Our robotics laboratories need a two-legged humanoid robot without a head, for research on walking, balance and simple carrying.
The machines are lent to university groups, who run and repair them themselves.

1. Standing height 1.3 m. Mass 34 kg with battery, so that two people can lift it.
2. It walks forwards through a 700 mm doorway with its arms hanging.
3. 23 driven axes over legs, arms and trunk. The hands need not grip. Knees fold at least 120°. Ankles move at least 40° toe-up, 25° toe-down and 12° to each side.
4. Hips and knees reach at least 500°/s, for recovery steps.
5. It stands on one leg for 20 s, and takes a landing load of 680 N on one foot.
6. Each hand carries 3 kg: continuously with the elbow bent, and for 20 s at full reach.
7. It runs on 48 V for two hours, three fifths of that walking. The battery can be changed in five minutes.
8. It carries our wireless stop receiver on its front: 118 x 97 mm, about 40 mm deep, two M4 screws 104 mm apart. One failed switch must not keep the drives live. The computer stays on after a stop.
9. It hangs from our gantry's 12 mm hooks. One lifting point alone must hold 340 N.
10. If power fails it may sink, but it must not damage itself.
11. Users can replace a whole arm or leg with hand tools.
12. It works indoors on dry, flat floors, at 10 to 35 °C.
13. We need 50 a year. This is a mid-priced research machine: cost matters, but after joint performance and ease of repair.

**Design reasoning**

## What the joints must hold

I share out the 23 axes as six in each leg, five in each arm and one at the waist. My mass estimate is torso 7.8, pelvis 4.4, legs 2 x 8.6 and arms 2 x 4.3 kg, or 38 kg. That is over the target, so I size the joints for 38 kg.

| Joint | Sizing case | Peak / rated, Nm |
|---|---|---|
| Hip roll, on one leg | (20.8 kg x 0.146 m + 8.6 kg x 0.292 m) x 9.81 = 54 Nm | 72.6 / 32 |
| Hip pitch, landing | 680 N x lever; the limit is 107 mm | 72.6 / 32 |
| Hip yaw, turning on one foot | friction 0.6 x 373 N x 0.1 m = 22 Nm | 72.6 / 32 |
| Knee, two-leg squat | 156 N x 0.299 m = 47 Nm | 72.6 / 32 |
| Ankle pitch, standing on the toe | 373 N x 0.13 m = 48 Nm | 70 / 30 |
| Ankle roll, landing on the foot's edge | 680 N x 0.0435 m = 30 Nm | 47 / 20 |
| Waist yaw, swinging the arms | 8.6 kg x (0.2 m)² x 60 rad/s² = 21 Nm | 72.6 / 32 |
| Shoulder pitch and roll, full reach | 3 kg x 9.81 x 0.553 m + 7 Nm for the arm = 23 Nm | 30 / 13 |
| Elbow and shoulder yaw, elbow bent | 3 kg x 9.81 x 0.334 m + 2 Nm = 12 Nm | 30 / 13 |
| Forearm roll | 3 kg x 9.81 x 0.05 m = 1.5 Nm | 30 / 13 |

## Two drive units for 23 joints

The needs fall into two groups. Nine large units serve waist, hips and knees; fourteen small ones serve arms and ankles. By peak torque alone a small unit would do for waist and hip yaw, but a leg's harness is 6 mm thick, and the small unit's shaft passes only 4.4 mm.

| Choice | Taken | Alternative | Why it loses |
|---|---|---|---|
| Unit sizes | two | all small | 30 Nm against 54 at the hip |
| | | all large | 14 x 0.44 kg = 6 kg more |
| Reduction | 20:1, two planetary stages | 50:1 | 2,200 rpm / 50 = 264°/s; 500 is asked |
| | | 20:1 in one stage | a 72-tooth ring would need a sun of 72/19 = 3.8 teeth |
| Ankle | two small units in the shin, with rods | one small unit on each axis | 30 Nm against 48; with the stronger unit below, 50 Nm against 680 N x 0.13 m = 88 |
| | | one large unit on each axis | 2.0 kg a leg against 1.1, at the end of the leg |

Both stages share one ring gear: 1 + 72/24 = 4, and 1 + 72/18 = 5. At 20 kPa in the air gap the large motor gives 2π x 0.0305² x 0.015 x 20,000 = 1.75 Nm, or 32 Nm behind 20:1 at 93 %. The same sum gives 13 Nm for the small one.

A crossed-roller bearing carries each output, so the unit is the joint. A hollow shaft lets the harness through. Magnetic rings on rotor and output give the position.

## A hip held at both ends

The two hip pitch units lie back to back in the pelvis, with a cable slot between them. Each turns a bracket round the hip roll unit. The thigh is a tube with two ears: the front one is screwed to the roll output, and the rear one runs on a bearing carried by a bridge. The bearings stand 82 mm apart, so 72.6 Nm of pitching moment loads the rear one with 0.9 kN. The yaw unit closes the tube's lower end. A post leads from it to the knee unit, which drives the shin by its outer cheek.

## Two motors that share the ankle

Cranks of 21 mm push two rods, which meet the foot 24.5 mm ahead of the ankle and 16.5 mm to each side. Moving together they pitch the foot; moving oppositely they roll it. Both motors work on both axes: 2 x 30 x 24.5/21 = 70 Nm in pitch, and 47 Nm in roll. Each rod carries 30 Nm / 21 mm = 1.4 kN with the foot flat, and an estimated 1.8 kN at full toe-up. The foot turns on a steel cross with 8 mm pins in PTFE-lined bushes.

## Making fifty a year

Patterns or dies would be shared by only 50 to 100 castings of each link, whose bearing and unit seats would still need machining. I mill from solid instead. This asks for open pockets with rounded corners and straight access for the tools.

| Pieces | Material | Process |
|---|---|---|
| Pelvis, torso base, hip brackets, bridges, lower thighs, shins, feet | 7075-T6 | milled |
| Thigh shells, yaw rings, waist drum and ring | 6061-T6 | turned, then milled or drilled |
| Torso sides, top plate, arm links | 6061-T6 | milled |
| Chest and back plates; carrier plate and battery door | 6061-T6; 5052 | laser cut |
| Cranks, ankle crosses | 42CrMo4 | milled |
| Rods; ankle pins | 42CrMo4 | sawn hexagon bar; turned, hardened, ground |
| Unit housings; output carriers | 6061-T6; 7075-T6 | turned |
| Suns and planets; ring gears | 16MnCr5; 42CrMo4 | hobbed; broached |
| Guards, collars, forearms, hands, battery tray | PA12 | powder printed |
| Soles and bands | natural rubber | cut, bonded |

Motors, bearings, encoder rings, rod ends, battery, computer and stop receiver are bought.

## Power that two switches can cut

A 46.8 V, 421 Wh pack feeds the drives through a contactor and a transistor switch in series. Each is held on by its own contact of the stop receiver, so either alone cuts the drives. The computer is fed ahead of both. A resistor on the back plate takes braking energy.

Each leg has 2.5 mm² wires and each arm 1 mm², chained from unit to unit through the hollow shafts. Rubber bushes, holes and grooves hold the harness in the next link, so the twist lies between that point and the grommet at the unit's back. Short loops remain outside at the lower thighs and elbows.

## Building and repairing

Units are built first. The waist and hip pitch units go into the pelvis, then the legs are built downwards. Torso base, tray, sides, top plate, chest and back follow. Each arm is built on the bench and held by seven M3 screws in its shoulder cheek. For limb service, contacts come out of their plugs, so the harness can be drawn through the shafts. The pack slides out at the back behind a door with four screws.

## Check against the brief

| Need | Verdict |
|---|---|
| 1.3 m; 34 kg | height met, 1,300 mm over the lifting eyes; mass missed, about 38 kg, and more with the stronger units below: would you accept 19 kg or more for each of two lifters, or pay for lighter links? |
| 700 mm doorway | met, about 570 mm over the hands |
| 23 axes and ranges | met: knee 140°, ankle 45° up, 30° down, 15° to each side |
| 500°/s | 2,200 rpm / 20 = 660°/s; to be tested under load |
| One leg for 20 s | to be tested: 54 Nm is 1.7 times rated, estimated good for 30 s |
| 680 N landing | missed on the toes: on a straight leg the hip holds it up to 80 mm ahead of the ankle, then the joints give way; missed too with the foot under the body's middle, where hip roll needs 680 N x 0.146 m = 99 Nm, and with the knee bent more than 107 mm off the load's line; strength to be tested. For the toes the large unit must give 680 N x 0.156 m = 106 Nm and the small one, on the toe's rounded corner, 30 Nm x (680 N x 0.115 m / 70 Nm + 680 N x 0.038 m / 47 Nm) = 50 Nm; the controller must land with the knee within 156 mm of the load's line. Still to be checked: room for these longer units in pelvis, hip bridge and shin, and the ankle's cranks, rods and bearings at 50 Nm / 21 mm = 2.4 kN, above the controller's present limit of 2.2 kN |
| 3 kg a hand | to be tested: with the elbow bent 12 of 13 Nm at the elbow and nearly 13 at the shoulder, whose axis lies 18 mm further back; 23 of 30 at full reach |
| Two hours at 48 V | 421 Wh / 200 W = 2.1 h; to be tested |
| Battery in five minutes | to be tested |
| Stop | receiver fits; two switches in series; to be tested |
| Hanging | eyes open 22 mm, rated 140 kg; the real load is 373 N; plate to be tested |
| Sinking without power | missed: waist, hips and arms have no solid stops, so a dead joint can overtwist its harness; the knees' stops are to be tested, the front one up to the stronger unit's full 106 Nm / 21 mm = 5.0 kN |
| Limb change | to be tested |
| Dry room, 10 to 35 °C | missed at hip roll on long walks: each leg carries the 54 Nm about half the time, which heats its motor like 54 Nm x √0.5 = 38 Nm held steadily, against 32 rated; the stronger large unit must be rated for that too. The other joints are to be tested for motor heat |
| 50 a year, mid-priced | processes suit the volume; not costed |

I leave out brakes, so the robot sinks without power. Bent knees then fold on to polyurethane buffers, and ankles have solid stops. The waist, hips and arms have only the controller's limits, so a dead joint turned too far by hand can overtwist its harness. Each of these joints needs a solid stop just beyond those limits. Still to be worked out is where one fits at each joint, since the waist and the yaw joints turn 300°, and how it holds the unit's full torque.

The knees have a stop just past straight: in the standing pose they lie 5 mm behind the line from hip to ankle, so a dead leg would buckle backwards. A lug on the shin's front meets the lower thigh 7° past that pose. There the knee lies 25 mm behind the line, and the robot's weight on one leg presses the lug home with 373 N x 25 mm = 9 Nm. A leg that is straight when power fails thus stays straight, and the robot topples instead of sinking. So the controller must stand with the knees bent 10°, which puts them 25 mm ahead of the line, where they can fold.

The brake's plug on the power board has three poles, with its wires in the outer two, and fits no other socket. On an arm's supply its resistor could overheat.

After a stop the robot can also topple on someone. With people near, it must walk on a slack gantry line; the jerk on one eye has to be worked out.

## Too weak to land, too free to twist

The model below still has the weaker units, and no stops at waist, hips and arms. These two hold up its release, as does the sum for the gantry line; the mass waits for your answer.

design.py (build123d, millimetres) builds the pieces and their assembly, and ends with product, the parts list, where each made piece names the folder of its shop programs. Part 1 of 5:

FILE: design.py
"""Headless research humanoid: 1.3 m, 34 kg, 23 axes on two sizes of 20:1 planetary actuator."""

import math
from bisect import bisect
from collections import defaultdict
from functools import cache
from itertools import accumulate
from typing import NamedTuple

from build123d import *


X, Y, Z = Vector(1, 0, 0), Vector(0, 1, 0), Vector(0, 0, 1)
SUB, CUT_TO = Mode.SUBTRACT, Mode.INTERSECT

# ---- Axes: the robot faces -y, its left side is +x
ANKLE_Z, KNEE_Z, HIP_ROLL_Z, HIP_PITCH_Z, WAIST_Z, SHOULDER_Z = 50, 349, 708, 730, 881.5, 1206
HIP_X, SHOULDER_X = 146, 167
HIP_PITCH_FACE, HIP_ROLL_FACE, HIP_YAW_FACE, KNEE_FACE = 85, 38, 174.5, 30  # output faces, from the axis before
SHOULDER_PITCH_FACE, SHOULDER_ROLL_FACE, SHOULDER_YAW_FACE, ELBOW_FACE, FOREARM_FACE = 113, 35, 119, 24, 112
KNEE_Y = -10  # the knee lies ahead of the thigh's axis
ELBOW_Y, ELBOW_DROP = -18, 100  # from the shoulder yaw face; the offset lets the elbow fold
ANKLE = Vector(-12, -16, ANKLE_Z - KNEE_Z)  # from the knee
ARM_POSE = {1: dict(roll=1, yaw=29, elbow=24), -1: dict(roll=2, yaw=17, elbow=23)}

# ---- Fits
PLAY, SPIGOT_PLAY, PRINT_PLAY, GLUE, BEARING_GLUE, CLAMP_GAP, LEAD_IN = 0.04, 0.16, 0.5, 0.06, 0.03, 0.6, 0.4
BEARING_PRESS, PIN_PRESS, PRESS, SHRINK, RUBBER_PRESS = 0.01, 0.02, 0.03, 0.09, 0.3  # interferences, on the diameter
# All screws, ring nuts and lock nuts go in with medium threadlocker. Cap screws are of class 12.9.
CLEARANCE = {2.5: 2.9, 3: 3.4, 4: 4.5, 5: 5.5, 6: 6.6}
COUNTERBORE = {3: 6, 4: 7.5, 6: 11}
PITCH = {2.5: 0.45, 3: 0.5, 4: 0.7, 5: 0.8, 6: 1, 8: 1.25, 12: 1, 16: 1, 34: 0.5, 53: 1, 60: 1, 77: 1}
DOWEL_D, DOWEL_L, DOWEL_PLAY = 2.5, 6, 0.02  # half of a dowel is pressed into one piece, and locates the other


# ---- Actuators. Depths count from the output face. The gears run in grease
class Size(NamedTuple):
    name: str
    body_d: float
    length: float
    module: float
    slow_w: float  # the width of the slow planets
    carrier_back: float
    ring_d: float
    motor_d: float
    air_gap_d: float
    stack: float
    roller: tuple  # crossed-roller bearing: bore, outside, width
    lock_wall: float  # of the ring nut that clamps it
    ball: tuple  # rotor bearing: name, bore, outside, width
    pin_d: float
    pin_l: float  # of the slow planets
    tube_d: float
    flange_d: float
    bolt: float
    bolt_r: float
    bolt_angles: tuple
    mount_r: float
    mount_angles: tuple
    train_turn: float  # the planet pins stand between the flange's bolts
    dowel_at: tuple  # in the output flange, to each side: radius and angle
    socket_r: float
    encoder_d: tuple  # the output ring's outside; the rotor ring's bore and outside
    output_ring_bore: float  # inside the ring's nonius track
    peak: float
    rated: float
    rpm: float


SMALL = Size(name="Small", body_d=60, length=60, module=0.6, slow_w=6.4, carrier_back=13.5, ring_d=50.3, motor_d=55, air_gap_d=40, stack=14, roller=(34, 50, 7.5), lock_wall=3.4, ball=("6800", 10, 19, 5), pin_d=4, pin_l=14, tube_d=6,
             flange_d=38, bolt=3, bolt_r=14, bolt_angles=tuple(range(20, 360, 40)), mount_r=27.5, mount_angles=tuple(range(0, 360, 60)), train_turn=0, dowel_at=(15.5, 80), socket_r=20.5, encoder_d=(18, 20.4, 33.6), output_ring_bore=6.7, peak=30, rated=13, rpm=200)
LARGE = Size(name="Large", body_d=84, length=61, module=0.9, slow_w=7.4, carrier_back=12, ring_d=71.5, motor_d=79, air_gap_d=61, stack=15, roller=(60, 71, 5), lock_wall=2.2, ball=("6802", 15, 24, 5), pin_d=6, pin_l=16, tube_d=10,
             flange_d=64, bolt=4, bolt_r=26, bolt_angles=tuple(range(0, 360, 30)), mount_r=45.5, mount_angles=tuple(22.5 + 45 * k for k in range(8)), train_turn=15, dowel_at=(26, 75), socket_r=28, encoder_d=(28.5, 30.5, 43.5), output_ring_bore=12, peak=72.6, rated=32, rpm=110)
RING_TEETH, FAST_TEETH, SLOW_TEETH = 72, (24, 24), (18, 27)  # sun and planet: 4:1, then 5:1
PRESSURE_ANGLE, BACKLASH, SPLINE_DEPTH, FAST_W, FAST_PIN_L, CARRIER_T, BORE_EDGE = 20, 0.06, 0.8, 4, 6, 2.5, 0.3
PILOT, NOSE, MOUNT_FLANGE_D, MOUNT_FACE = 1.5, 2.5, 98, 9.5  # a link's recess; the housing's front; the large unit's flange
ROLLER_AT, END_PLAY, OUTPUT_RECESS_D, OUTPUT_RECESS_H = 4, 0.3, 32, 5
CORD, SEAL_AT, SEAL_GAP, SEAL_GROOVE = 1, 2.9, 0.1, (1.2, 0.76)  # the O-rings' cord; the output seal's depth, the gap beside it, and its groove's width and depth
BULKHEAD_T, BULKHEAD_LIP, THREAD_RELIEF, HUB_WALL, SPANNER_HOLE = 1.8, 3, 2, 1.5, (4, 1)
ENCODER_SEAT, ENCODER_HUB_L, ENCODER_FLANGE_T, OUTPUT_RING_T = 1, 4.5, 0.8, 1.2  # the wall and height of the rims that centre the encoder rings; the output ring's hub
END_TURNS, MAGNET_T, BACK_IRON_T, ENCODER_T, BOARD_T, COVER_H, COVER_T, COVER_RIM = 2.2, 2, 1.5, 1.5, 1.6, 8, 1.2, 5.5
SENSOR_GAP, TUBE_WALL, LINER_WALL, GROMMET_LIP, GROMMET_COLLAR, NEEDLE_ROLLER_D, KNURL_W = 1.4, 0.5, 0.25, 0.8, 2, 1.5, 4
COVER_SCREW_AT, COVER_SCREW_ANGLES, BOARD_SCREW_ANGLES = 4, (45, 135, 225, 315), (30, 150, 290)
COVER_FLANGE, COVER_KEY_ANGLE, COVER_KEY_L = 1.2, 67.5, 5.5  # the rear cover's shoulder; its dowel runs into a notch in the housing before the stator's pins meet their sockets
KEY_PIN, KEY_ANGLE = (2, 4), 180  # through the housing, into the stator's keyway
CASE_DOWEL_AT, COVER_DOWEL_AT = 18.5, (25, 110)  # for a clamped small unit: a depth on its side; radius and angle on its back
SOCKET, SOCKET_PITCH, SOCKET_PINS, PIN_HOLE_D = (6, 13, 8.5), 7, [(0, -4), (0, 1), (-1, 4.8), (1, 4.8)], 1.8  # plus, minus and the bus pair; the outer socket is the way in, the inner one the way on
SOCKET_KEY, PLUG_BOOT, LATCH = [(-2, -5.5), (2, -5.5), (2, 4), (0.5, 5.5), (-2, 5.5)], (6.8, 15, 2.5), (0.8, 0.5, 6.5)  # the latch: its arm, its barb and the height of its catch
PHASE_ANGLES, THERMISTOR_ANGLES, TERMINAL_H = (90, 180, 270), (201, 209), 1.5  # the stator's terminal pins, and how far they stand beyond the driver board
PHASE_PIN, THERMISTOR_PIN = (2, 2.8), (1, 1.6)  # a pin, and the hole of its spring socket
SPRING_SOCKETS, SPRING_SOCKET_L, SPRING_SOCKET_RIM, SOLDER_T = {PHASE_PIN: "Phase socket", THERMISTOR_PIN: "Thermistor socket"}, 3, (0.3, 0.5), 0.1  # the rim's width and height
HARNESS_GRIP = {"Small": 4, "Large": 6.1, "Waist": 8.3}  # the bore of a unit's grommet
CABLE_BUSH = {"Leg": (6.2, 9, 6), "Shoulder": (4.1, 8, 12), "Arm": (4.1, 8, 23)}  # rubber bushes that hold the harness: bore, hole and length

# ---- Pelvis, from the hip pitch axis
PELVIS_HALF, SLOT_HALF, SLOT_TOP, DECK_Z, DECK_TOP = HIP_PITCH_FACE - MOUNT_FACE, 22, 56, 60, 89
PELVIS_SIDE = [(56, CLAMP_GAP / 2), (56, 12), (51, 22, 12), (51, 54, 12), (66, 66), (66, 83), (63, DECK_TOP)]
DECK_PLAN, CAP_R, CAP_RISE, CAP_SCREWS = (140, 134, 32), 56, 6.5, ((30.5, 62), 50.5)
WELL_D, WELL_Z, SHAFT_D, IMU_BRIDGE = 106, 61, 98, 34  # the hollow under the waist unit
END_POCKET_X, END_POCKET = 56, [(50, 63, 6.5), (50, 84, 6.5)]
DRUM_PILOT_D, DRUM_SCREW_R, DRUM_SCREW_ANGLES, DRUM_FLANGE = 112, 60, (35, 45, 135, 145, 215, 225, 315, 325), 6.5
DRUM_SEAT = WAIST_Z - MOUNT_FACE - HIP_PITCH_Z - DECK_TOP
DRUM_OUTLINE = [(63, 0), (64, 1), (64, 20), (60.5, 24), (58.5, 51), (56, DRUM_SEAT + 1.5)]
YAW_RING_D, RING_WALL, WAIST_RING_H, WAIST_SPIGOT_D, WAIST_HUB_D, CABLE_BORE, SPIGOT_H = 100, 2.5, 19.5, 42, 62, 36, 2
IMU_AT, IMU_SIZE, IMU_SCREW_Y = Vector(35, 0, 47), (18, 30, 9), 11
GUARD_SCREWS, GUARD_WALL, GUARD_PAD, GUARD_RIB, GUARD_BOTTOM = [(x, 51, z) for z in (30.5, 42.5) for x in (-29, 29)], 2, 4, (2.5, 10), -40

# ---- Hip and thigh, from the hip roll axis
HIP_RISE, HIP_HUB_X, HIP_HALF = HIP_PITCH_Z - HIP_ROLL_Z, HIP_PITCH_FACE - HIP_X - PILOT, HIP_ROLL_FACE - MOUNT_FACE
SKIRT_X, SKIRT_R, HIP_RING_R = -50, 49, 55.5  # the disc on the pitch unit's output, and the ring round the roll unit
SKIRT_STEP = 2  # underneath, the sweep leaves the disc from a small flat
HIP_SECTIONS = [(-SKIRT_R, 0, SKIRT_R, SKIRT_R, 0.55), (-38, -18, 37, HIP_RING_R, 0.98)]  # at the skirt and in the ring: front, crown, back, radius, and 0.55 for round to 1 for nearly square
HIP_BACK, HIP_RELIEF, SKIRT_GROOVE = [(-12, HIP_HALF), (-8, HIP_HALF), (60, 2)], ((4, 1), 48, -19), (69, 93, 8)  # the ring's slanted back; the hollow behind the unit's seat: middle, radius and floor
HIP_POCKET, HIP_POCKET_FLOOR = [(-52, -3.5), (0, -3.5), (0, 47.5), (-52, 47.5)], -30  # the room for the hub's screws and the harness
HIP_SCREW_ANGLES, DRIVER_HOLE_D = (60, 90, 120, 240, 270, 300), {"Hip": 4.5, "Elbow": 6}  # the driver reaches the hub's screws through the ring, as at the elbow
BRIDGE_T, BRIDGE_R, BRIDGE_HUB_R, BRIDGE_ANGLES = 7, 46, 13, (112, 200, 235)  # carries the fork's rear bearing, and roofs the harness
BRIDGE_ARM_W, BRIDGE_SPREAD = 16, 4.5  # a screw and a dowel stand so many degrees to each side of an outer arm's middle
BRIDGE_FOOT, BRIDGE_FOOT_R, BRIDGE_WEB, BRIDGE_GRIP = 9.5, 39, 2, 10.5  # the room under it, where its feet begin, its roof, and what its screws hold
BRIDGE_TOP = HIP_HALF + BRIDGE_FOOT + BRIDGE_T
REAR_EAR = (BRIDGE_TOP + 1.5, 57)  # the faces of the thigh's rear ear, which swings behind the bridge
HIP_ROLL_TURN, EAR_KEY = -100, (4, 10, 2)  # the roll unit's sockets face inward; the set screw whose dog keys the ear: thread, length and dog
PIVOT_THREAD, PIVOT_KEY, PIVOT_HEAD, FORK_BEARING_Y = 12, 8, (18, 3), BRIDGE_TOP + 3
SHELL_D, SHELL_WALL, SHELL_FLOOR, SHELL_BOTTOM, SHELL_ROOF, SHELL_SADDLE = 123, 2, 6.5, MOUNT_FACE - HIP_YAW_FACE, -36, -30
SHELL_MOUTH, BRIDGE_NOTCH = (57.5, 54, -56), (22, -41)  # between the ears: radius, outer flat and depth; where the rim steps down for the bridge
SHELL_OUTER, SHELL_INNER = [(73, -170), (56, SHELL_SADDLE), (50, SHELL_SADDLE)], [(-38, -30, 40), (-66, -78), (-66, -170)]  # its rim clears the bracket at full outward roll, and the pelvis at full inward roll
EAR_R, EAR_FACE, EAR_SCOOP, EAR_BEVEL, EAR_OPENING, EAR_SEAT = 37.5, 50, (-4, 112), 1.5, 36, 3.5  # the scoop: where it begins, and its radius
YAW_RING_H, YAW_RING_FLOOR, YAW_RING_SCREW_R, YAW_RING_SCREW_ANGLES, BOSS_R = 28.5, 5, 43.5, (0, 40, 140, 180, 220, 320), 5

# ---- Lower thigh and shin, from the knee axis
THIGH_TOP, THIGH_DISC_H, THIGH_DISC_FLOOR = HIP_ROLL_Z - HIP_YAW_FACE - YAW_RING_H - KNEE_Z, 26, 6
KNEE_RING_R, KNEE_RING_X, KNEE_SEAT_W, KNEE_SLEEVE_R, POST_R, BLEND = 48.5, (-39, KNEE_FACE - MOUNT_FACE), 9, 44.5, 8, 6  # the ring steps down from the flange's seat to a sleeve
CHIN_Y, CHIN_Z, CHIN_ANGLE, THREAD_RIB_R = -52, (-4, -25), 243, 3.2  # the flat under the post: its face, its top and bottom, and where it runs into the ring
KNEE_LUG_Z, KNEE_LUG_W, KNEE_LUG_SLOPE = (13, 30), 12, (-22, 38)
POST_FRONT, POST_BACK = [(-13, 140), (-13, 106, 25), (-71, 0)], [(-2, 0), (-2, 60, 15), (27, 118, 30), (27, 140)]
POST_POCKET = [(-35, 49, 6.5), (-12, 49, 6.5), (26, 124, 6.5), (-4.5, 124, 6.5), (-4.5, 104, 30)]  # on the inner side
KNEE_STOP, BUFFER, BUFFER_AT = 142, (10, 15, 4, 10), (28, -135.5)  # the knee folds until a flat on the thigh's disc meets a buffer on the shin: its diameter, height, stud and stud's length
STRAIGHT_STOP, STRAIGHT_LUG, STRAIGHT_HALF = 7, [(-49.9, -26.3), (-36.2, -34.6), (-31.3, -41.5), (-32.3, -49.4), (-36.7, -44.4, 6), (-51.1, -36.5, 3)], 18  # so far past the standing pose, a lug on the shin lies flat under the thigh's chin: its outline there, and half its width
KNEE_GUARD_ANGLES, KNEE_GUARD_STEPS, KNEE_GUARD_BOSS, GUARD_BOSS_R, GUARD_OPENING = (30, 150, 236, 304), [(6, 44.5), (11, 37), (16, 12)], (6.5, 8), 4.2, (20, 10)  # each step's height and radius; a boss, and how much higher the lower ones are
STRAP_LOOP, STRAP_LOOP_R = [(-27, -24, 63), (-24.5, -13, 84)], 3.8  # where the harness lies at the strap's two edges
SHIN_FRONT, SHIN_BACK, SHIN_SEAT, SHIN_FLOOR, CHEEK_R, CHEEK_X, SHIN_TOP = -28, 30, -24, -21, 36, (KNEE_FACE - PILOT, 42), -44
SHIN_BEVEL_X, SHIN_BEVEL_ANGLE = 26, 56
SHIN_OUTLINE = [(CHEEK_X[1], 40), (CHEEK_X[1], -34, 80), (36, -80, 80), (32.5, -174, 40), (22, -212, 60), (19, -270, 60), (19, -315), (-43, -315), (-43, -270, 60), (-40, -210, 60), (-44, -174, 40), (-44, 40)]
SHIN_ROOM = [(CHEEK_X[0], 45), (CHEEK_X[0], -122, 10), (23, -130, 6), (23, -139, 6), (CHEEK_X[0], -148, 10), (CHEEK_X[0], -176, 20), (17.5, -214, 20), (15, -266, 9), (-39.5, -266, 9), (-37, -210, 20), (-41, -174, 20), (-41, 45)]  # open to the back
ROD_GROOVE, ROD_GROOVE_DEPTH = [(8, 20), (21, 20), (24, 116, 6), (8, 116, 6)], 3.5  # from the ankle
CORNER_SCREW = (-38, -50.5)  # in the inner top corner of the shin's face
CRANK_AT = {"Upper": (-2.5, -84), "Lower": (-6, -151)}
CRANK_FACE, CRANK_R, CRANK_D, CRANK_T = SHIN_SEAT - NOSE, 21, 46, 5
CRANK_OPENING, CRANK_FLOOR = {"Upper": CRANK_D - 1, "Lower": SMALL.flange_d + 1}, (0.6, 1.6)  # in the shin's face; the floor of a crank's middle shuts the hollow shaft
CRANK_LOBES = {"Upper": [(0, CRANK_R, 8)], "Lower": [(0, CRANK_R, 7), (236, 24.5, 3)]}  # angle, reach and radius
CRANK_DROOP = {"Upper": 9, "Lower": 4}  # below level with the foot flat, so that each stroke lies midway between its dead centres
CRANK_BOSS = {"Upper": 6, "Lower": 3}  # the balls stand close to the output bearings; the long rod passes over the lower crank
BOSS_STEPS = [(13, 2), (9, 0)]  # diameter, and how far under the ball it ends; the neck lets the rod end lean
CRANK_PIN, BALL_SCREW = (5.98, 8.7), (4, 6)  # the pin that carries the ball is one with its crank; a screw holds the ball on its shoulder
LEVER, LEVER_DROP, ROD_X = 24.5, 4, 16.5  # the foot's balls: ahead of the ankle, below it and to each side
ROD_AF, ROD_END_L, ROD_THREAD, LOCK_NUT = 9, 21, 18, (10, 3)
BALL_D, BALL_W, ROD_EYE, ROD_SHANK, BALL_SPACER = 12.7, 9, (18, 6.75), (6, 14, 36), (7.5, 2)  # rod end POS6: its head; its thread, and where that begins and ends from the ball's middle
FORK_HALF, FORK_H, ANKLE_EYE_R, CROSS_T, ANKLE_PIN_D = 23.5, 27, 12, 16, 8
BUSH_D, BUSH_FLANGE, BUSH_W, PITCH_PIN_L, ROLL_PIN_L, ROD_PIN_L = 10, (15, 1), 7.5, 20, 35, 55  # flanged bush PAF 08075, on both axes
PITCH_PIN_D = 7.98  # 8 f7 for the bushes; the roll pin too
TOE_UP, TOE_DOWN, ANKLE_ROLL, OVERRUN = 45, 30, 15, 2  # the controller's limits, and how far beyond them the stops lie
KEEL_W, KEEL_TIP = 12, 16  # a keel in the shin's fork meets the foot's crowned lugs, toe up and toe down, at any roll
SADDLE_DROP, SADDLE_HALF = 13, 16.5  # a saddle between those lugs meets the cross's sloping underside at each end of the roll, at any pitch
CROSS_HALF, LUG_FACE = FORK_HALF - BUSH_FLANGE[1] - 0.05, CROSS_T / 2 + BUSH_FLANGE[1] + 0.05
CROSS_OUTLINE = [(6, 10, 8), (13, 7.5, 8), (CROSS_HALF, 7.5)]

# ---- Foot, from the floor under the ankle
SOLE_T, FOOT_FLOOR, FOOT_DECK, FOOT_SLOPE, FOOT_ROUND, TOE_Y, FOOT_HALF, INSTEP_Y = 3, 6, 28, 6.5, 11, -130, 43.5, -38
HEEL_Y, HEEL_SLOPE_Y, HEEL_SLOPE, HEEL_HALF = 72, 26, 14, 36.5
FOOT_PLAN = [(FOOT_HALF, TOE_Y, 33), (FOOT_HALF, -56, 60), (HEEL_HALF, -16, 60), (HEEL_HALF, HEEL_Y, 26)]
FOOT_POCKETS = [[(0, -102), (10, -102, 5.5), (10, INSTEP_Y, 5.5), (0, INSTEP_Y)], [(14, TOE_Y + 4, 5.5), (39, -110, 18), (39, -58, 30), (35, INSTEP_Y, 5.5), (14, INSTEP_Y, 5.5)],
                [(18, -9, 5.5), (31, -9, 5.5), (31, 21, 5.5), (18, 21, 5.5)], [(0, 25), (31, 25, 5.5), (31, HEEL_Y - 4, 22), (0, HEEL_Y - 4)]]
UNDER_POCKETS = [(30, -34, -13), (13, -9, 21)]  # half width, from, to
LUG_R, LUG_END, HEEL_LUG, ROD_PIN_D, PIN_SCREW, PIN_SCREW_X = 8, 29, 21, 6, (3, 5), 4
ROD_SLOT = BALL_W + 2 * BALL_SPACER[1] + 0.1
CROWN_R = ROD_X - ROD_SLOT / 2  # of the two middle lugs, about the roll axis
BAND_T, BAND_W, BAND_Y, HEEL_BAND_Y, BAND_LEG, TOE_BAND_W, TOE_BAND_TOP, TOE_BAND_LEG = 1.5, 16, -78, 37, 18, 20, 27, 13

# ---- Torso, from the floor
TORSO_HALF = 58  # half its depth
PLATE_T, BASE_BOTTOM, BASE_TOP, TONGUE_TOP, TORSO_TOP, TOP_T, SKIN = 3, WAIST_Z + WAIST_RING_H, 990, 1002, 1254, 10, 2.5
CHEST = -TORSO_HALF - PLATE_T
CHEST_OUTLINE = [(96, BASE_TOP + 0.2), (122, 1117, 40), (122, 1183, 40), (111, 1224, 40), (99, TORSO_TOP, 2)]
SIDE_INNER, SIDE_OUTER, SIDE_RAIL = 97, 117, 4
SIDE_OUTLINE = [(82, BASE_TOP), (94, BASE_TOP), (SIDE_OUTER, 1106, 60), (SIDE_OUTER, 1241), (112, 1246), (99, TORSO_TOP - 1), (SIDE_INNER, TORSO_TOP - 1), (SIDE_INNER, 1100, 60), (82, 1012, 30)]
SIDE_SCREWS = [(101.5, 1213), (109, 1183), (109, 1166), (109, 1137), (108.5, 1105), (87, 996)]
SIDE_POCKET, SIDE_WINDOWS, SIDE_EYE_D = (1122, 1242), [(999, 1116, 54), (1122, 1164, 38)], 44  # from, to, half width
SIDE_RELIEF = (3, 24)  # depth and half width of the room for the arm's collar at full inward roll
FOOT_X, FOOT_SCREW_Y, FOOT_DOWEL_Y = 88, 36, 20  # a side's fastenings in the base
LEDGE_X, LEDGE_HALF, LEDGE_T, LEDGE_SCREW_Y = 87, 26, 5, 20  # the top plate lies on a ledge of each side
BASE_SCREWS, TOP_SCREWS = [(x, 996) for x in (-69, -38, -13, 13, 38, 69)], [(28.5 * k, TORSO_TOP - TOP_T / 2) for k in (-3, -2, -1, -0.5, 0, 0.5, 1, 2, 3)]
BASE_OUTLINE, BASE_HALF = [(56, BASE_BOTTOM, 8), (96, BASE_TOP - 4), (96, BASE_TOP), (80, BASE_TOP), (80, TONGUE_TOP)], 52
BASE_WINDOWS, BASE_RECESS_X, BASE_WINDOW_X, BASE_WEB_Y, BASE_CORNER = [(915, 947), (955, 989)], 52, 21, 45, 4.5
BASE_GUSSET = [(58, 989, BASE_CORNER), (85, 989, BASE_CORNER), (68, 953, 4.2), (58, 953, 4.2)]
BASE_FLOOR, BASE_FLANK = 906, [(41, 913, 10.5), (41, 984, 10.5)]
BASE_ROOMS = [(152, 94, 993), (152, 84, 980), (100, 84, BASE_FLOOR)]  # width, depth, floor
EYE_X, EYE_OUTER, EYE_INNER, EYE_RISE, EYE_THREAD = 53.5, 34, 22, 29, 8
RAIL_X, RAIL_W, RAIL_H, RAIL_T, RAIL_BOLTS = 86, 19, 30, 7, (1071, 1229)
CHEST_SLOT, GROMMET, GROMMET_Z = (18, 1134, 1238), (17, 10), 1120
CLINCH = {3: (4.2, 6.3, 1.5), 4: (5.4, 7.9, 2), 6: (8.7, 11, 4)}  # self-clinching nuts: shank, body and height
COVER_THREADS = {4: [(-84, 1036), (84, 1036)], 3: [(-62, 1143), (62, 1143), (-13, 1232), (13, 1232), (31, 1232), (31, 1168)]}  # for the optional chest cover
CARRIER_SIZE, CARRIER_Z, CARRIER_SCREWS = (139, 86, 2), 1089, [(x, z) for x in (-63, 63) for z in (1055, 1126)]
STOP_Z, STOP_SCREW_X, STOP_FLANGE, STOP_H, BUTTON_Z, LAMP_AT = 1057, 52, 12, 32, 1045, (28, 1040)
MODULES = {"Bus adapter": ((-2, 1198), (42, 30)), "Converter": ((44, 1196), (31, 32))}  # middle and size of the small chest boards
RADIO_AT, AERIAL, DONGLE, LINE_PLUG = (-42, 1183), (23.5, 1134, 107), (67, 1189), (-21, 1121, -25)  # the line plug: its middle and its lean
MODULE_FACE = CHEST - 5 - BOARD_T
MODULE_PARTS = {  # from the board's middle: x, z, width, height, and how far out
    "Bus adapter": [(2, 2, 9, 9, 2), (13, 3, 6, 4, 2.5), (15, -9, 9, 8, 4), (-16, -4, 6, 5, 2), *[(x, 11, 3.5, 5, 1.8) for x in (-5, 0, 5, 10)], *[(-6.5, z, 3.2, 1.8, 1.2) for z in (-2, 1.5, 5)],
                    *[(x, -6, 2, 3.2, 1.4) for x in (-8, -4, 0, 4, 8)], (-2, -12, 21, 3.5, 2.5), *[(2.5 * k - 2, -12, 1.2, 1.2, 6) for k in range(-3, 4)]],
    "Converter": [(1, 9, 9, 9, 4.5), (10, -9, 6, 7, 2), (0, 0, 5, 3, 1.5), *[(x, -14, 2.6, 1.6, 1.2) for x in (3, 7, 11)]],
}
RADIO_CASE = [(-16, -11), (1, -11), (1, 11), (-3, 16), (-12, 16), (-16, 12)]
RADIO_PARTS = [(-6.5, 25, 5, 7, 5), (6, 14, 4.5, 29, 5), (13, 4, 2.5, 44, 1.5), (2, -16, 19, 4, 2), (-4.5, -22, 4.5, 11, 5), (1.5, -24, 4.5, 15, 5), (7.5, -26, 4.5, 19, 5)]
RADIO_SOCKETS, CONVERTER_SOCKETS, CAPACITORS, BUS_TERMINAL = [(-13.5, 22), (0, 21.5), (-13.5, -22)], [(-11, 11.5), (-11, 3.5), (-11, -4.5)], [(10.5, 2.5), (-1, -8)], (-15, 7.5)
BATTERY, BATTERY_Y, BATTERY_EDGE, TRAY_T, TRAY_WALL, DOOR_T = (154, 74, 104), 19, 3, 3, 3, 2
RUNNER, RUNNER_X, KEY_RIB, KEY_RIB_X = (8, 1.5), 68, (4, 4), -30  # width and height; the rib lets the pack in only one way round
BATTERY_Z = TONGUE_TOP + TRAY_T + RUNNER[1]
BATTERY_FRONT, BATTERY_BACK = BATTERY_Y - BATTERY[1] / 2, BATTERY_Y + BATTERY[1] / 2
TRAY_HALF, TRAY_TOP = BATTERY[0] / 2 + PRINT_PLAY, BATTERY_Z + BATTERY[2] + 1.5 * PRINT_PLAY  # inside
DOCK_AT, DOCK, DOCK_FLANGE, DOCK_SCREW_X, DOCK_BOSS = (45.6, 1020), (19, 10, 9), (38, 14, 2.5), 14.5, 5  # the plug that the pack slides on to: width, height and depth
CHARGE_AT, CHARGE_D, PULL_STRAP, DOOR_PADS, DOOR_PAD = (-58, 1057), 12, (80, 20, 1.5), (1022, 1092), (120, 12)
TRAY_SCREWS, DOOR_SCREWS = [(x, y) for x in (-54, 54) for y in (-52.5, 52.5)], [(x, z) for x in (-87, 87) for z in (1075, 1106)]
COMPUTER_Z, COMPUTER_SCREWS = 1184, [(x, z) for x in (-27, 27) for z in (1138, 1230)]
BRAKE_AT, BRAKE, BRAKE_LUGS = (58, 1192), (49.1, 14.2, 14.8), (39.7, 21.4)  # the braking resistor, type HS50, upright beside the computer: its body, and the spacing of its two lugs
BRAKE_L, BRAKE_W, BRAKE_LUG_T = 72.5, 28, 2.6  # over its tags and over its lugs
THERMOSTAT, THERMOSTAT_TAB, THERMOSTAT_LEADS = (15.4, 10.2, 4.5), (6.4, 1.3, 2.8), (5, 5.08)  # a TO-220 case on the outer lug; its tab's length, thickness and end; its leads' length and pitch
POWER_BOARD, STANDOFF_H, SWITCH_AT, SWITCH_D = (136, 116), 8, (70, 1140), 16
POWER_BOARD_Z = CARRIER_SCREWS[0][1] + POWER_BOARD[1] / 2 - 5.5
POWER_HOLES = [(x, z - POWER_BOARD_Z) for x, z in CARRIER_SCREWS]
POWER_PLUGS = {"battery": (-42, -42, 180), "left leg": (-12, -42, 180), "right leg": (10, -42, 180), "left arm": (-61, -8, 90), "right arm": (28, -41.5, -90), "brake": (52, 43, 0),
               "stop": (5, 53, 0), "switch": (24, 53, 0), "computer": (33, 53, 0), "chest": (47, 53, 0), "thermostat": (58, 53, 0)}  # first pin, turn


# ---- Arms
class Yoke(NamedTuple):
    """A round cheek on one unit's output, blended into a cup that clamps the next unit."""
    disc_r: float
    cup_r: float
    outer: float
    face: float
    rim: float
    top: float
    top_slope: float
    next_face: float
    slit: float  # its place round the cup, degrees from +x
    screw: float
    screw_seat: float
    pocket: float  # the floor of the hollow cheek
    bevel: float  # round the cheek's face


SHOULDER_YOKE = Yoke(44, 40, 46, SHOULDER_ROLL_FACE, 24, 50, 10, SHOULDER_YAW_FACE, 90, 4, 11, 43, 2)
ELBOW_YOKE = Yoke(38, 36.5, 38, ELBOW_FACE, 21, 43, 0, FOREARM_FACE, 0, 3, 7, 32.5, 1.5)
CUP_GRIP, CUP_WINDOW, SLIT, CHEEK_OPENING, CHEEK_WALL, GROOVE_W, GROOVE_L = 27, 40, 2, 18, 3, 17, 40
SHOULDER_HALF, SHOULDER_RING_R, SHOULDER_HUB_X, SHOULDER_CABLE_X = 22, 44, -47, -39
SHOULDER_WINDOW = [(-42, 39, 3.2), (-10, 39, 3.2), (-27, 21, 6), (-42, 19, 3.2)]
SHOULDER_CAP_SCREWS = [(y, z) for y in (-12, 12) for z in (-36.5, 36.5)]
ARM_DISC_D, ARM_DISC_H, ARM_CABLE_Z, ELBOW_HALF, ELBOW_RING_R, ELBOW_SCREW_R = 68, 19, -31, 18.5, 39, 34.5
ELBOW_WEB, ELBOW_WALL, ELBOW_SEAT = (43.5, 66, 3), 2.5, 8  # the unit's nose is screwed to a web inside the cheek: bore, outside and thickness; the ring is hollow behind its seat
NECK_FLARE, NECK_WINDOW = (10, -35), [(-10.5, -36, 10), (-15.5, -ARM_DISC_H, 4.2), (18, -ARM_DISC_H, 4.2), (17.5, -75, 5.5), (-10.5, -60, 5.5)]
ELBOW_GUARD_ANGLES, ELBOW_GUARD_STEPS, ELBOW_GUARD_PADS = (35, 145, 270), [(3, 38.5), (20, 37), (23, 30)], ((0, 180, 225, 315), 24, 2)  # the pads round the drum: angles, width and height
CONNECTOR_AT, CONNECTOR_PLUGS, CONNECTOR_TAPES = (-23, 0, -4), [(-13, 0, 14, 17, 38, 8), (13, 0, 14, 17, 38, -8), (0, -19, 16, 22, 30, 0)], (-8, 0, 8)  # y, z, width, height, length and lean of each
COLLAR_D, COLLAR_RIBS = 69, 5
FOREARM_L, FOREARM_WALL, FOREARM_TOP, WRIST_BORE, WRIST_SCREW_AT, WRIST_SCREW_ANGLES = 152, 2.5, 7, 40, 9, (30, 90, 150)
FOREARM_ROWS = [(0, 35.5), (30, 34.5), (75, 31), (120, 27), (FOREARM_L, 24.5)]  # from the top, radius
FOREARM_SEAMS, FOREARM_BORE, CLAMP_PLATE, SEAM = (-125, -55), 12, (37, 2), (1, 0.7)  # a seam's width and depth
PALM_ROWS = [(12, -19, 20, -20, 20, 2), (24, -24, 28, -27, 27, 2.4), (43, -17, 33, -35, 34, 3), (61, -3, 37, -39, 38, 3.5), (74, 3, 37, -39, 38, 3.5)]
PALM_WALL = 2.2
WRIST = [(20, -9), (20, -4.5), (22.5, -4.5, 1), (22.5, -2, 1), (21.5, -2), (21.5, 0)]  # a bead between two grooves
CUFF = ((0, 0, -6), (0, 0, -21), 22, 26.5, 20)  # a ribbed sleeve: its ends, their radii, and its ribs
RIB_H, PLATE_EDGE = 1.2, 0.4  # a plate's bevel, as a share of its half width or thickness
HAND_PLATES = [  # each from and to, the way it faces, its half width at both ends, and its half thickness
    ((14, -21, -19), (22, -38, -59), (0.3, -1, 0), 5, 8, 4),  # along the first finger's edge
    ((21, -14, -14), (35, -29, -59), (1, -0.6, 0), 4.5, 7.5, 4.5),  # the back
    ((25, -5, -12), (37.5, -10, -59), (1, -0.1, 0), 4.3, 8.5, 4.5),
    ((25, 5, -12), (37.5, 10, -59), (1, 0.1, 0), 4.3, 8.5, 4.5),
    ((21, 14, -14), (35, 28, -59), (1, 0.6, 0), 4.5, 7.5, 4.5),
    ((8, 23, -21), (18, 37, -59), (0.1, 1, 0), 8, 11, 3.5),  # along the little finger's edge
    ((-5, -32, -23), (-11, -42, -43), (0, -1, 0.3), 9.5, 7, 4),  # over the thumb's root
    ((-21, 6, -19), (-15, 12, -55), (-1, 0, 0), 12, 17, 6.5),  # the heel of the palm
]
KNUCKLE_Z, KNUCKLE_X, KNUCKLE_HALF = (-60.5, -74), (25, 26.5), (16, 9.9)  # a block over each finger's root
FINGERS = [  # radius; knuckle, two joints and tip, from the wrist
    (10, [(22, -31, -73), (18, -32, -104), (-1, -32, -121), (-30, -31, -134)]),
    (10, [(20, -10.5, -73), (13, -10.5, -105), (-10, -10.5, -119), (-35, -10, -126)]),
    (9.5, [(14, 10, -73), (5, 10, -103), (-17, 10, -116), (-42, 10, -122)]),
    (8.5, [(7, 30.5, -70), (-2, 30, -96), (-21, 29, -103), (-41, 29, -107)]),
]
THUMB = [(-2, -12, -19), (-10, -32, -50), (-16, -36, -62), (-19, -37, -67), (-36, -40, -90)]  # its root, the ends of its ribbed joint, and those of its tip
THUMB_R = (16, 12, 11)  # at the root, the joint and the tip


# ---- Sketching
def front(y=0):
    """Sketches in x and z; extrudes toward -y."""
    return Plane.XZ.offset(-y)


def flank(x=0):
    """Sketches in y and z; extrudes toward +x."""
    return Plane.YZ.offset(x)


def level(z=0):
    return Plane.XY.offset(z)


def polar(r, angle, z=0):
    return Vector(r * math.cos(math.radians(angle)), r * math.sin(math.radians(angle)), z)


def outline(corners):
    """A face through corners (u, v) or (u, v, radius)."""
    spots, ends, edges = [Vector(c[0], c[1]) for c in corners], [], []
    for k, here in enumerate(spots):
        back, on = (spots[k - 1] - here).normalized(), (spots[(k + 1) % len(spots)] - here).normalized()
        r, half = corners[k][2] if len(corners[k]) > 2 else 0, math.radians(back.get_angle(on)) / 2
        leg = r / math.tan(half)
        ends.append((here + back * leg, here + (back + on).normalized() * (r / math.sin(half) - r) if leg > 1e-6 else None, here + on * leg))
    for (start, middle, end), following in zip(ends, ends[1:] + ends[:1]):
        if middle is not None:
            edges.append(Edge.make_three_point_arc(start, middle, end))
        if (following[0] - end).length > 1e-6:
            edges.append(Edge.make_line(end, following[0]))
    face = Face(Wire(edges))
    return face if face.normal_at().Z > 0 else -face


def both_sides(half):
    """The corners of one half, and those of its mirror image."""
    return [*half, *[(-c[0], *c[1:]) for c in reversed(half)]]


def eye(r, right, left):
    """Two corners that carry an outline over the top of a circle about the origin, between its tangents from two points."""
    def corner(u, v, way):
        touch = math.atan2(v, u) + way * math.acos(r / math.hypot(u, v))
        return (r * (1 - math.sin(touch)) / math.cos(touch), r, r)
    return [corner(*right[:2], 1), corner(*left[:2], -1)]


def turned(profile):
    """The half section (radius, z) of a round piece, to revolve about z."""
    return Plane.XZ * outline(profile)


def sleeve(bore, d, z0, z1, edge=0.0):
    """The half section of a ring, its edges broken."""
    a, b = bore / 2, d / 2
    if not edge:
        return [(a, z0), (b, z0), (b, z1), (a, z1)]
    inner = [(a + edge, z1), (a, z1 - edge), (a, z0 + edge), (a + edge, z0)] if bore else [(0, z1), (0, z0)]
    return [(b - edge, z0), (b, z0 + edge), (b, z1 - edge), (b - edge, z1), *inner]


def spigot(d):
    """The half section of a pilot that enters a bore of d, with its lead-in."""
    r = (d - SPIGOT_PLAY) / 2
    return [(0, 0), (r, 0), (r, SPIGOT_H - LEAD_IN), (r - LEAD_IN, SPIGOT_H), (0, SPIGOT_H)]


def recess(mouth, d, depth):
    """Sinks a seat with its lead-in into the piece being built; the mouth's z points out."""
    revolve(mouth * turned([(0, 0), (d / 2 + LEAD_IN, 0), (d / 2, -LEAD_IN), (d / 2, -depth), (0, -depth)]), Axis(mouth.origin, mouth.z_dir), mode=SUB)


def for_cutter(r):
    """Rounds the corners of the pocket being sketched."""
    offset(amount=-r)
    offset(amount=r)


def round_hollows(r):
    """Rounds the inside corners of the outline being sketched."""
    for_cutter(-r)


def section(x, y0, y1, z0, z1, n, mid):
    """The outline across x: y0 to y1 wide at height mid, z0 to z1 high. n: 2 an ellipse, 6 nearly square, above and below."""
    y, half, edges = (y0 + y1) / 2, (y1 - y0) / 2, []
    for high, power in zip((z1 - mid, z0 - mid), n):
        turns = [k * math.pi / 400 for k in range(401)]
        rise = [abs(math.sin(t)) ** (2 / power) if 0 < k < 400 else 0 for k, t in enumerate(turns)]
        fine = [Vector(x, y + half * math.copysign(abs(math.cos(t)) ** (2 / power), math.cos(t)), mid + high * r) for t, r in zip(turns, rise)]
        run = [0, *accumulate((b - a).length for a, b in zip(fine, fine[1:]))]
        spots = [(bisect(run, s := run[-1] * k / 12) - 1, s) for k in range(1, 12)]
        points = [fine[0], *(fine[i] + (fine[i + 1] - fine[i]) * ((s - run[i]) / (run[i + 1] - run[i])) for i, s in spots), fine[-1]]
        ways = [Z * math.copysign(run[-1] / 12, way * high) for way in (1, -1)]
        edges.append(Edge.make_spline(points, ways, parameters=list(range(13)), scale=False))
    return Wire(edges)

def body(rows, count=9, at=Plane.XY):
    """A smooth solid along x through rows (x, y0, y1, z0, z1, n, mid), taken at even steps on curves that never overshoot them."""
    rows = [(*r[:5], *(r[5] if isinstance(r[5], tuple) else (r[5], r[5])), r[6] if len(r) > 6 else (r[3] + r[4]) / 2) for r in rows]
    steps = [b[0] - a[0] for a, b in zip(rows, rows[1:])]
    rates = [[(v - u) / h for u, v in zip(a, b)] for a, b, h in zip(rows, rows[1:], steps)]
    slopes = [rates[0], *([2 * p * q / (p + q) if p * q > 0 else 0 for p, q in zip(a, b)] for a, b in zip(rates, rates[1:])), rates[-1]]
    wires = []
    for i in range(count):
        s, k = i * sum(steps) / (count - 1), 0
        while k < len(steps) - 1 and s > steps[k]:
            s, k = s - steps[k], k + 1
        t, h = s / steps[k], steps[k]
        r = [(1 + 2 * t) * (1 - t) ** 2 * a + t * (1 - t) ** 2 * h * p + t * t * (3 - 2 * t) * b + t * t * (t - 1) * h * q for a, b, p, q in zip(rows[k], rows[k + 1], slopes[k], slopes[k + 1])]
        wires.append(at * section(*r[:5], r[5:7], r[7]))
    return Solid.make_loft(wires)


# ---- Holes
class Bore(NamedTuple):
    """A drilled, tapped or reamed hole from its mouth, or from the seat of its screw's head."""
    at: Vector
    along: Vector
    d: float
    depth: float
    kind: str = "drill"
    through: bool = True
    head_d: float = 0  # the counterbore above the seat
    head_h: float = 0
    sink_d: float = 0

    def cutter(self):
        def rod(d, start, length):
            return Solid.make_cylinder(d / 2, length, Plane(self.at + self.along * start, z_dir=self.along))
        lift = 1 if self.head_d or self.through else 0.3
        parts = [rod(self.d, -lift, self.depth + lift + 0.3 * self.through)]
        if self.head_d:
            parts.append(rod(self.head_d, -self.head_h, self.head_h))
        if self.sink_d:
            parts.append(Solid.make_cone(self.sink_d / 2 + 0.3, self.d / 2, (self.sink_d - self.d) / 2 + 0.3, Plane(self.at - self.along * 0.3, z_dir=self.along)))
        return parts

    def seat(self):
        return Plane(self.at, z_dir=-self.along).location

    def mirrored(self):
        return self._replace(at=across(self.at), along=across(self.along))


def across(v, side=-1):
    v = Vector(v)
    return Vector(side * v.X, v.Y, v.Z)


def handed(holes, side):
    return holes if side > 0 else [hole.mirrored() for hole in holes]


def plain(at, along, d, depth, through=True):
    return Bore(Vector(at), along, d, depth, "drill", through)


def clear(at, along, size, depth, sunk=0, head_d=0):
    return Bore(Vector(at), along, CLEARANCE[size], depth, head_d=(head_d or COUNTERBORE[size]) if sunk else 0, head_h=sunk)


def countersunk(at, along, size, depth):
    return Bore(Vector(at), along, CLEARANCE[size], depth, sink_d=2.24 * size)


def tapped(at, along, size, depth, through=False):
    return Bore(Vector(at), along, size, depth, "tap", through)


def reamed(at, along, d, depth, through=True):
    return Bore(Vector(at), along, d, depth, "ream", through)


def drilled(part, *groups):
    """The piece with its holes. It keeps them, and its shape before them, for the shop's programs."""
    holes = [hole for group in groups for hole in group]
    blank = part.part.solid()
    piece = blank.cut(*[c for hole in holes for c in hole.cutter()]).solid() if holes else Solid(blank.wrapped)
    piece.blank, piece.holes = blank, holes
    return piece


def round_piece(profile, *holes):
    with BuildPart() as part:
        revolve(turned(profile), Axis.Z)
    return drilled(part, *holes)


def other_hand(piece):
    twin = piece.mirror(Plane.YZ)
    twin.blank, twin.holes = piece.blank.mirror(Plane.YZ), [hole.mirrored() for hole in piece.holes]
    return twin


def facing(at, out, x_way):
    """The frame of an output face: z points out of the unit."""
    return Plane(Vector(at), x_dir=x_way, z_dir=out)


def output_screws(size, face, grip, sunk=0, angles=None):
    """A link's holes for the screws into an output flange."""
    return [clear(face.from_local_coords(polar(size.bolt_r, a, grip)), -face.z_dir, size.bolt, grip, sunk) for a in angles or size.bolt_angles]


def dowel_seat(at, along):
    return reamed(at, along, DOWEL_D - PIN_PRESS, DOWEL_L / 2, False)


def dowel_socket(at, along):
    return reamed(at, along, DOWEL_D + DOWEL_PLAY, DOWEL_L / 2 + 0.2, False)


def output_dowel(size, face):
    """A link's dowel in an output flange, which fixes the joint's zero."""
    return [dowel_seat(face.from_local_coords(polar(*size.dowel_at)), face.z_dir)]


def flange_threads(face, depth=7.5, through=False, angles=LARGE.mount_angles):
    """A link's threads under the flange of a large unit."""
    return [tapped(face.from_local_coords(polar(LARGE.mount_r, a, -MOUNT_FACE)), -face.z_dir, 3, depth, through) for a in angles]


def nose_screws(face, grip, sunk):
    """A link's holes for the screws into the front of a small unit."""
    return [clear(face.from_local_coords(polar(SMALL.mount_r, a, grip - NOSE)), -face.z_dir, 3, grip, sunk) for a in SMALL.mount_angles]


# ---- Pelvis and waist
hip_pitch_faces = {side: facing((side * HIP_PITCH_FACE, 0, 0), X * side, Z) for side in (1, -1)}
UPPER_HALF = [a for a in LARGE.mount_angles if polar(1, a).X > 0]
SIX_OF_TWELVE, SIX_OF_NINE = LARGE.bolt_angles[::2], (60, 100, 140, 220, 260, 300)
drum_screws = [clear(polar(DRUM_SCREW_R, a, DECK_TOP - 12), Z, 4, 12, sunk=DECK_TOP - 11) for a in DRUM_SCREW_ANGLES]
pelvis_cap_screws = [clear((x, y, -7), Z, 4, 7, sunk=26, head_d=8) for x in CAP_SCREWS[0] for y in (-CAP_SCREWS[1], CAP_SCREWS[1])]


@cache
def make_pelvis():
    with BuildPart() as part:
        with BuildSketch(flank()):
            add(outline(both_sides(PELVIS_SIDE)))
            Circle(LARGE.body_d / 2, mode=SUB)
        extrude(amount=PELVIS_HALF, both=True)
        with BuildSketch(level(DECK_Z)):
            Rectangle(200, 200)
            RectangleRounded(*DECK_PLAN, mode=SUB)
        extrude(amount=DECK_TOP, mode=SUB)
        revolve(level(DECK_TOP) * turned(spigot(DRUM_PILOT_D)), Axis.Z)
        with BuildSketch(level(WELL_Z)):
            Circle(WELL_D / 2)
        extrude(amount=DECK_TOP, mode=SUB)
        with BuildSketch(level(IMU_AT.Z)):
            Circle(SHAFT_D / 2)
        extrude(amount=DECK_TOP, mode=SUB)
        for way in (1, -1):
            with BuildSketch():
                Circle(SHAFT_D / 2)
                split(bisect_by=front(way * IMU_BRIDGE / 2), keep=Keep.BOTTOM if way > 0 else Keep.TOP)
                for_cutter(8.5)
            extrude(amount=IMU_AT.Z, dir=Z, mode=SUB)
            with BuildSketch(flank(way * END_POCKET_X)):
                add(outline(both_sides(END_POCKET)))
            extrude(amount=way * 30, mode=SUB)
        with BuildSketch(front()):
            add(outline(both_sides([(SLOT_HALF, -5), (SLOT_HALF, SLOT_TOP, 6.5)])))
        extrude(amount=80, both=True, mode=SUB)
    cap_threads = [tapped((side * h.at.X, h.at.Y, CLAMP_GAP / 2), Z, 4, 10) for h in pelvis_cap_screws for side in (1, -1)]
    imu_threads = [tapped(IMU_AT + Y * y, -Z, 2.5, 7, True) for y in (-IMU_SCREW_Y, IMU_SCREW_Y)]
    return drilled(part, drum_screws, cap_threads, imu_threads, [tapped(p, -Y, 3, 6) for p in GUARD_SCREWS], *[flange_threads(f, angles=UPPER_HALF) for f in hip_pitch_faces.values()])


@cache
def make_pelvis_cap():
    with BuildPart() as part:
        with BuildSketch(flank(SLOT_HALF)):
            with Locations((0, CAP_RISE)):
                Circle(CAP_R)
            Circle(LARGE.body_d / 2, mode=SUB)
            with Locations((0, -CLAMP_GAP / 2)):
                Rectangle(3 * CAP_R, 2 * CAP_R, align=(Align.CENTER, Align.MIN), mode=SUB)
        extrude(amount=PELVIS_HALF - SLOT_HALF)
    return drilled(part, pelvis_cap_screws)


pelvis_guard_screws = [clear(Vector(p) + Y * GUARD_PAD, -Y, 3, GUARD_PAD) for p in GUARD_SCREWS]


@cache
def make_pelvis_guard():
    """Shuts the cable slot from behind and below; a rib runs along each edge"""
    (_, y, low), (x, _, high) = GUARD_SCREWS[0], GUARD_SCREWS[-1]
    outer, top, half = y + GUARD_WALL, SLOT_TOP - 5, SLOT_HALF - 2.5
    with BuildPart() as part:
        for inset, width, mode in ((0, half, Mode.ADD), (GUARD_WALL, half - GUARD_RIB[0], SUB), (GUARD_WALL + GUARD_RIB[1], half, SUB)):
            with BuildSketch(flank()):
                add(outline([(outer - inset, top), (outer - inset, GUARD_BOTTOM + inset, 32 - inset), (4, GUARD_BOTTOM + inset), (4, top)]))
            extrude(amount=width, both=True, mode=mode)
        with BuildSketch(front(y + GUARD_PAD)), Locations((0, (low + high) / 2)):
            RectangleRounded(2 * x + 11, high - low + 11, 5)
        extrude(amount=GUARD_PAD)
    return drilled(part, pelvis_guard_screws)


def drum_profile():
    bore, pilot, rim, under = (LARGE.body_d + PLAY) / 2, DRUM_PILOT_D / 2, MOUNT_FLANGE_D / 2 + 0.6, DRUM_SEAT - DRUM_FLANGE
    return [(pilot + LEAD_IN, 0), *DRUM_OUTLINE, (rim, DRUM_OUTLINE[-1][1]), (rim, DRUM_SEAT), (bore + LEAD_IN, DRUM_SEAT), (bore, DRUM_SEAT - LEAD_IN), (bore, under), (pilot, under, 2), (pilot, LEAD_IN)]


@cache
def make_waist_drum():
    return round_piece(drum_profile(), [tapped(polar(DRUM_SCREW_R, a), Z, 4, 10) for a in DRUM_SCREW_ANGLES], flange_threads(facing((0, 0, DRUM_SEAT + MOUNT_FACE), Z, X), DRUM_FLANGE, True))


def pilot_recess(size):
    """The recess that centres a link on an output flange: from its floor, which is z = 0, to the rim."""
    r = (size.flange_d + PLAY) / 2
    return [(r, 0), (r, LEAD_IN - PILOT), (r + LEAD_IN, -PILOT)]


def waist_ring_profile():
    r, bore = YAW_RING_D / 2, CABLE_BORE / 2
    neck = [(u, WAIST_RING_H + v) for u, v in spigot(WAIST_SPIGOT_D)[1:-1]]
    return [(r - 1, -PILOT), (r, 1 - PILOT), (r, WAIST_RING_H - 1), (r - 1, WAIST_RING_H), *neck, (bore, neck[-1][1]), (bore, 0), *pilot_recess(LARGE)]


@cache
def make_waist_ring():
    with BuildPart() as part:
        revolve(turned(waist_ring_profile()), Axis.Z)
        with BuildSketch(level(SKIN)):
            Circle(YAW_RING_D / 2 - RING_WALL)
            Circle(WAIST_HUB_D / 2, mode=SUB)
        extrude(amount=WAIST_RING_H, mode=SUB)
    return drilled(part, output_screws(LARGE, Plane.XY, WAIST_RING_H, angles=SIX_OF_TWELVE), output_dowel(LARGE, Plane.XY))


# ---- Hip
hip_hub_face, hip_roll_face = facing((HIP_HUB_X + PILOT, 0, HIP_RISE), X, Z), facing((0, -HIP_ROLL_FACE, 0), -Y, -Z)
HIP_WALL = HIP_POCKET[0][0]
hip_bracket_screws, hip_dowel = output_screws(LARGE, hip_hub_face, HIP_WALL - HIP_HUB_X - PILOT, angles=HIP_SCREW_ANGLES), output_dowel(LARGE, hip_hub_face)
ROLL_SCREW_ANGLES = [a for a in LARGE.mount_angles if a != 337.5]  # the eighth would meet the pocket
bridge_spots, bridge_dowel_spots = ([Vector(p.X, HIP_HALF, p.Y) for p in (polar(BRIDGE_R, a + way * turn * BRIDGE_SPREAD) for a, turn in zip(BRIDGE_ANGLES, (1, 0, -1)) if turn or way > 0)] for way in (1, -1))
bridge_dowels = [dowel_seat(p, Y) for p in bridge_dowel_spots]


def hip_section(t, ways=(1, -1), step=SKIRT_STEP):
    """The bracket's section, t of the way from the skirt to the roll axis, where it runs into the ring without a kink."""
    ahead, crown, behind, r, k = (a + (b - a) * t * (2 - t) for a, b in zip(*HIP_SECTIONS))
    lean = t * math.degrees(math.atan2(HIP_RISE, -SKIRT_X))
    heights = [r if way > 0 else -r - step * (1 - t) ** 2 for way in ways]
    edges = [Edge.make_bezier((y, 0), (y, k * z), (crown + k * (y - crown), z), (crown, z)) for z in heights for y in (ahead, behind)]
    edges += [Edge.make_line((ahead, 0), (behind, 0))] * (len(ways) == 1)
    return Pos(Vector(SKIRT_X, 0, HIP_RISE) * (1 - t)) * Rot(Y=lean) * (flank() * Face(Wire(edges)))


@cache
def make_left_hip_bracket():
    """One sweep from the pitch unit's output over the roll unit, whose flange is sunk in its front."""
    flange = MOUNT_FLANGE_D / 2 + 0.5
    with BuildPart() as part:
        loft([hip_section(k / 4) for k in range(5)])
        extrude(hip_section(0, step=0), SKIRT_X - HIP_HUB_X, -X)
        revolve(hip_section(1, (1,)), Axis.Y, 180)
        with BuildSketch(front(-HIP_HALF)):
            Circle(flange)
            add(outline([(0, 0), (-flange, 0), (-flange, -2 * flange), (0, -2 * flange)]))
        extrude(amount=SKIRT_R, mode=SUB)
        with BuildSketch(front(HIP_HALF)):
            Circle(flange + 1.5)
        extrude(amount=-SKIRT_R, mode=SUB)
        with BuildSketch():
            add(outline([*HIP_BACK, (HIP_BACK[-1][0], SKIRT_R), (HIP_BACK[0][0], SKIRT_R)]))
        extrude(amount=2 * SKIRT_R, both=True, mode=SUB)
        recess(front(-HIP_HALF), LARGE.body_d + PLAY, LARGE.length)
        recess(hub := facing((HIP_HUB_X, 0, HIP_RISE), -X, Z), LARGE.flange_d + PLAY, PILOT)
        with BuildSketch(hub):
            Circle(SKIRT_GROOVE[1] / 2)
            Circle(SKIRT_GROOVE[0] / 2, mode=SUB)
        extrude(amount=-SKIRT_GROOVE[2], mode=SUB)
        for floor, room in ((HIP_RELIEF[2], Pos(HIP_RELIEF[0]) * Face(Wire.make_circle(HIP_RELIEF[1]))), (HIP_POCKET_FLOOR, outline(HIP_POCKET))):
            with BuildSketch(front(floor)):
                add(room)
                with Locations(*[(p.X, p.Z) for p in bridge_spots + bridge_dowel_spots]):
                    Circle(BOSS_R + 1.5, mode=SUB)
                for_cutter(8.5)
            extrude(amount=-2 * SKIRT_R, mode=SUB)
    driver_holes = [plain((x := math.sqrt(HIP_RING_R ** 2 - (h.at.Z - DRIVER_HOLE_D["Hip"]) ** 2), h.at.Y, h.at.Z), -X, DRIVER_HOLE_D["Hip"], x - 15) for h in hip_bracket_screws]
    hub_holes = [plain((HIP_HUB_X + PILOT, h.at.Y, h.at.Z), X, h.d, 45) for h in hip_bracket_screws] + [plain(hip_hub_face.origin, X, CABLE_BUSH["Leg"][1], HIP_WALL - HIP_HUB_X)]
    roll_unit = flange_threads(hip_roll_face, angles=[a + HIP_ROLL_TURN for a in ROLL_SCREW_ANGLES])
    bridge = [tapped(p, -Y, 3, 6.5) for p in bridge_spots] + [dowel_socket(p, -Y) for p in bridge_dowel_spots]
    return drilled(part, hub_holes, driver_holes, hip_dowel, roll_unit, bridge)


def make_right_hip_bracket():
    return other_hand(make_left_hip_bracket())


def clamp_cap(bore, r, half, edge, screws):
    """Half a ring about y, on the +x side."""
    with BuildPart() as part:
        with BuildSketch():
            add(outline([(-bore / 2, -half), (-r, -half, edge), (-r, half, edge), (-bore / 2, half)]))
        revolve(axis=Axis.Y)
        split(bisect_by=flank(CLAMP_GAP / 2))
    return drilled(part, screws)


bridge_screws = [clear(p + Y * BRIDGE_GRIP, -Y, 3, BRIDGE_GRIP, sunk=BRIDGE_TOP - HIP_HALF - BRIDGE_GRIP + 0.3) for p in bridge_spots]


@cache
def make_left_fork_bridge():
    """It stands on three feet over the roll unit's plugs, and its roof guards both harnesses. Two dowels hold its pivot on the roll axis."""
    rim, sector = BRIDGE_R + 4.2, outline([(0, 0), *[tuple(polar(2 * BRIDGE_R, a))[:2] for a in BRIDGE_ANGLES]])
    arms = [Rot(Z=angle) * outline([(0, -BRIDGE_ARM_W / 2), (3 * BRIDGE_R, -BRIDGE_ARM_W / 2), (3 * BRIDGE_R, BRIDGE_ARM_W / 2), (0, BRIDGE_ARM_W / 2)]) for angle in BRIDGE_ANGLES]
    with BuildPart() as part:
        with BuildSketch(front(BRIDGE_TOP)) as plan:
            with Locations(Rot(Z=180)):
                Circle(BRIDGE_HUB_R)
            add([sector, *arms])
            fillet([v for v in plan.vertices() if abs(Vector(v).length - BRIDGE_HUB_R) < 0.01], 6)
            Circle(rim, mode=CUT_TO)
        extrude(amount=BRIDGE_T)
        with BuildSketch(front(BRIDGE_TOP - BRIDGE_WEB)):
            add(sector)
            add(arms, mode=SUB)
            Circle(BRIDGE_HUB_R, mode=SUB)
            for_cutter(5.5)
        extrude(amount=BRIDGE_T, mode=SUB)
        with BuildSketch(front(BRIDGE_TOP - BRIDGE_T)):
            add(arms)
            Circle(rim, mode=CUT_TO)
            Circle(BRIDGE_FOOT_R, mode=SUB)
        extrude(amount=BRIDGE_FOOT)
    return drilled(part, bridge_screws, bridge_dowels, [tapped((0, BRIDGE_TOP, 0), -Y, PIVOT_THREAD, BRIDGE_T, True)])


def make_right_fork_bridge():
    return other_hand(make_left_fork_bridge())


PIVOT_SHOULDER = FORK_BEARING_Y + LARGE.ball[3] - BRIDGE_TOP
PIVOT_TIP = -PIVOT_SHOULDER - BRIDGE_T + 0.5


def pivot_profile():
    bore, screw, seat, (head, top) = PIVOT_KEY / 2, PIVOT_THREAD / 2, (LARGE.ball[1] - 0.02) / 2, PIVOT_HEAD
    relief = [(screw, -PIVOT_SHOULDER - 1.6), (screw - 0.7, -PIVOT_SHOULDER - 1.6), (screw - 0.7, -PIVOT_SHOULDER)]
    return [(bore, PIVOT_TIP), (screw - 0.7, PIVOT_TIP), (screw, PIVOT_TIP + 0.7), *relief, (seat - LEAD_IN, -PIVOT_SHOULDER), (seat, LEAD_IN - PIVOT_SHOULDER), (seat, 0), (head / 2, 0), (head / 2, top - 0.8), (head / 2 - 0.8, top), (bore, top)]


@cache
def make_fork_pivot():
    """A shoulder screw, with its key's hexagon broached right through"""
    with BuildPart() as part:
        revolve(turned([(r - 0.1 * (r == PIVOT_KEY / 2), z) for r, z in pivot_profile()]), Axis.Z)
        with BuildSketch():
            RegularPolygon(PIVOT_KEY / 2, 6, major_radius=False)
        extrude(amount=PIVOT_TIP, both=True, mode=SUB)
    return drilled(part)


ear_screws = output_screws(LARGE, hip_roll_face, EAR_SEAT, sunk=14, angles=LARGE.bolt_angles[1:])
ear_key = tapped(hip_roll_face.from_local_coords(polar(*LARGE.dowel_at, EAR_FACE - HIP_ROLL_FACE + 0.1)), Y, EAR_KEY[0], EAR_FACE - HIP_ROLL_FACE + 0.1, True)
ear_cable_way = plain((0, -43, SHELL_ROOF - 1), Vector(0, -1, 7).normalized(), 7, 22)
hip_yaw_face = facing((0, 0, -HIP_YAW_FACE), -Z, X)
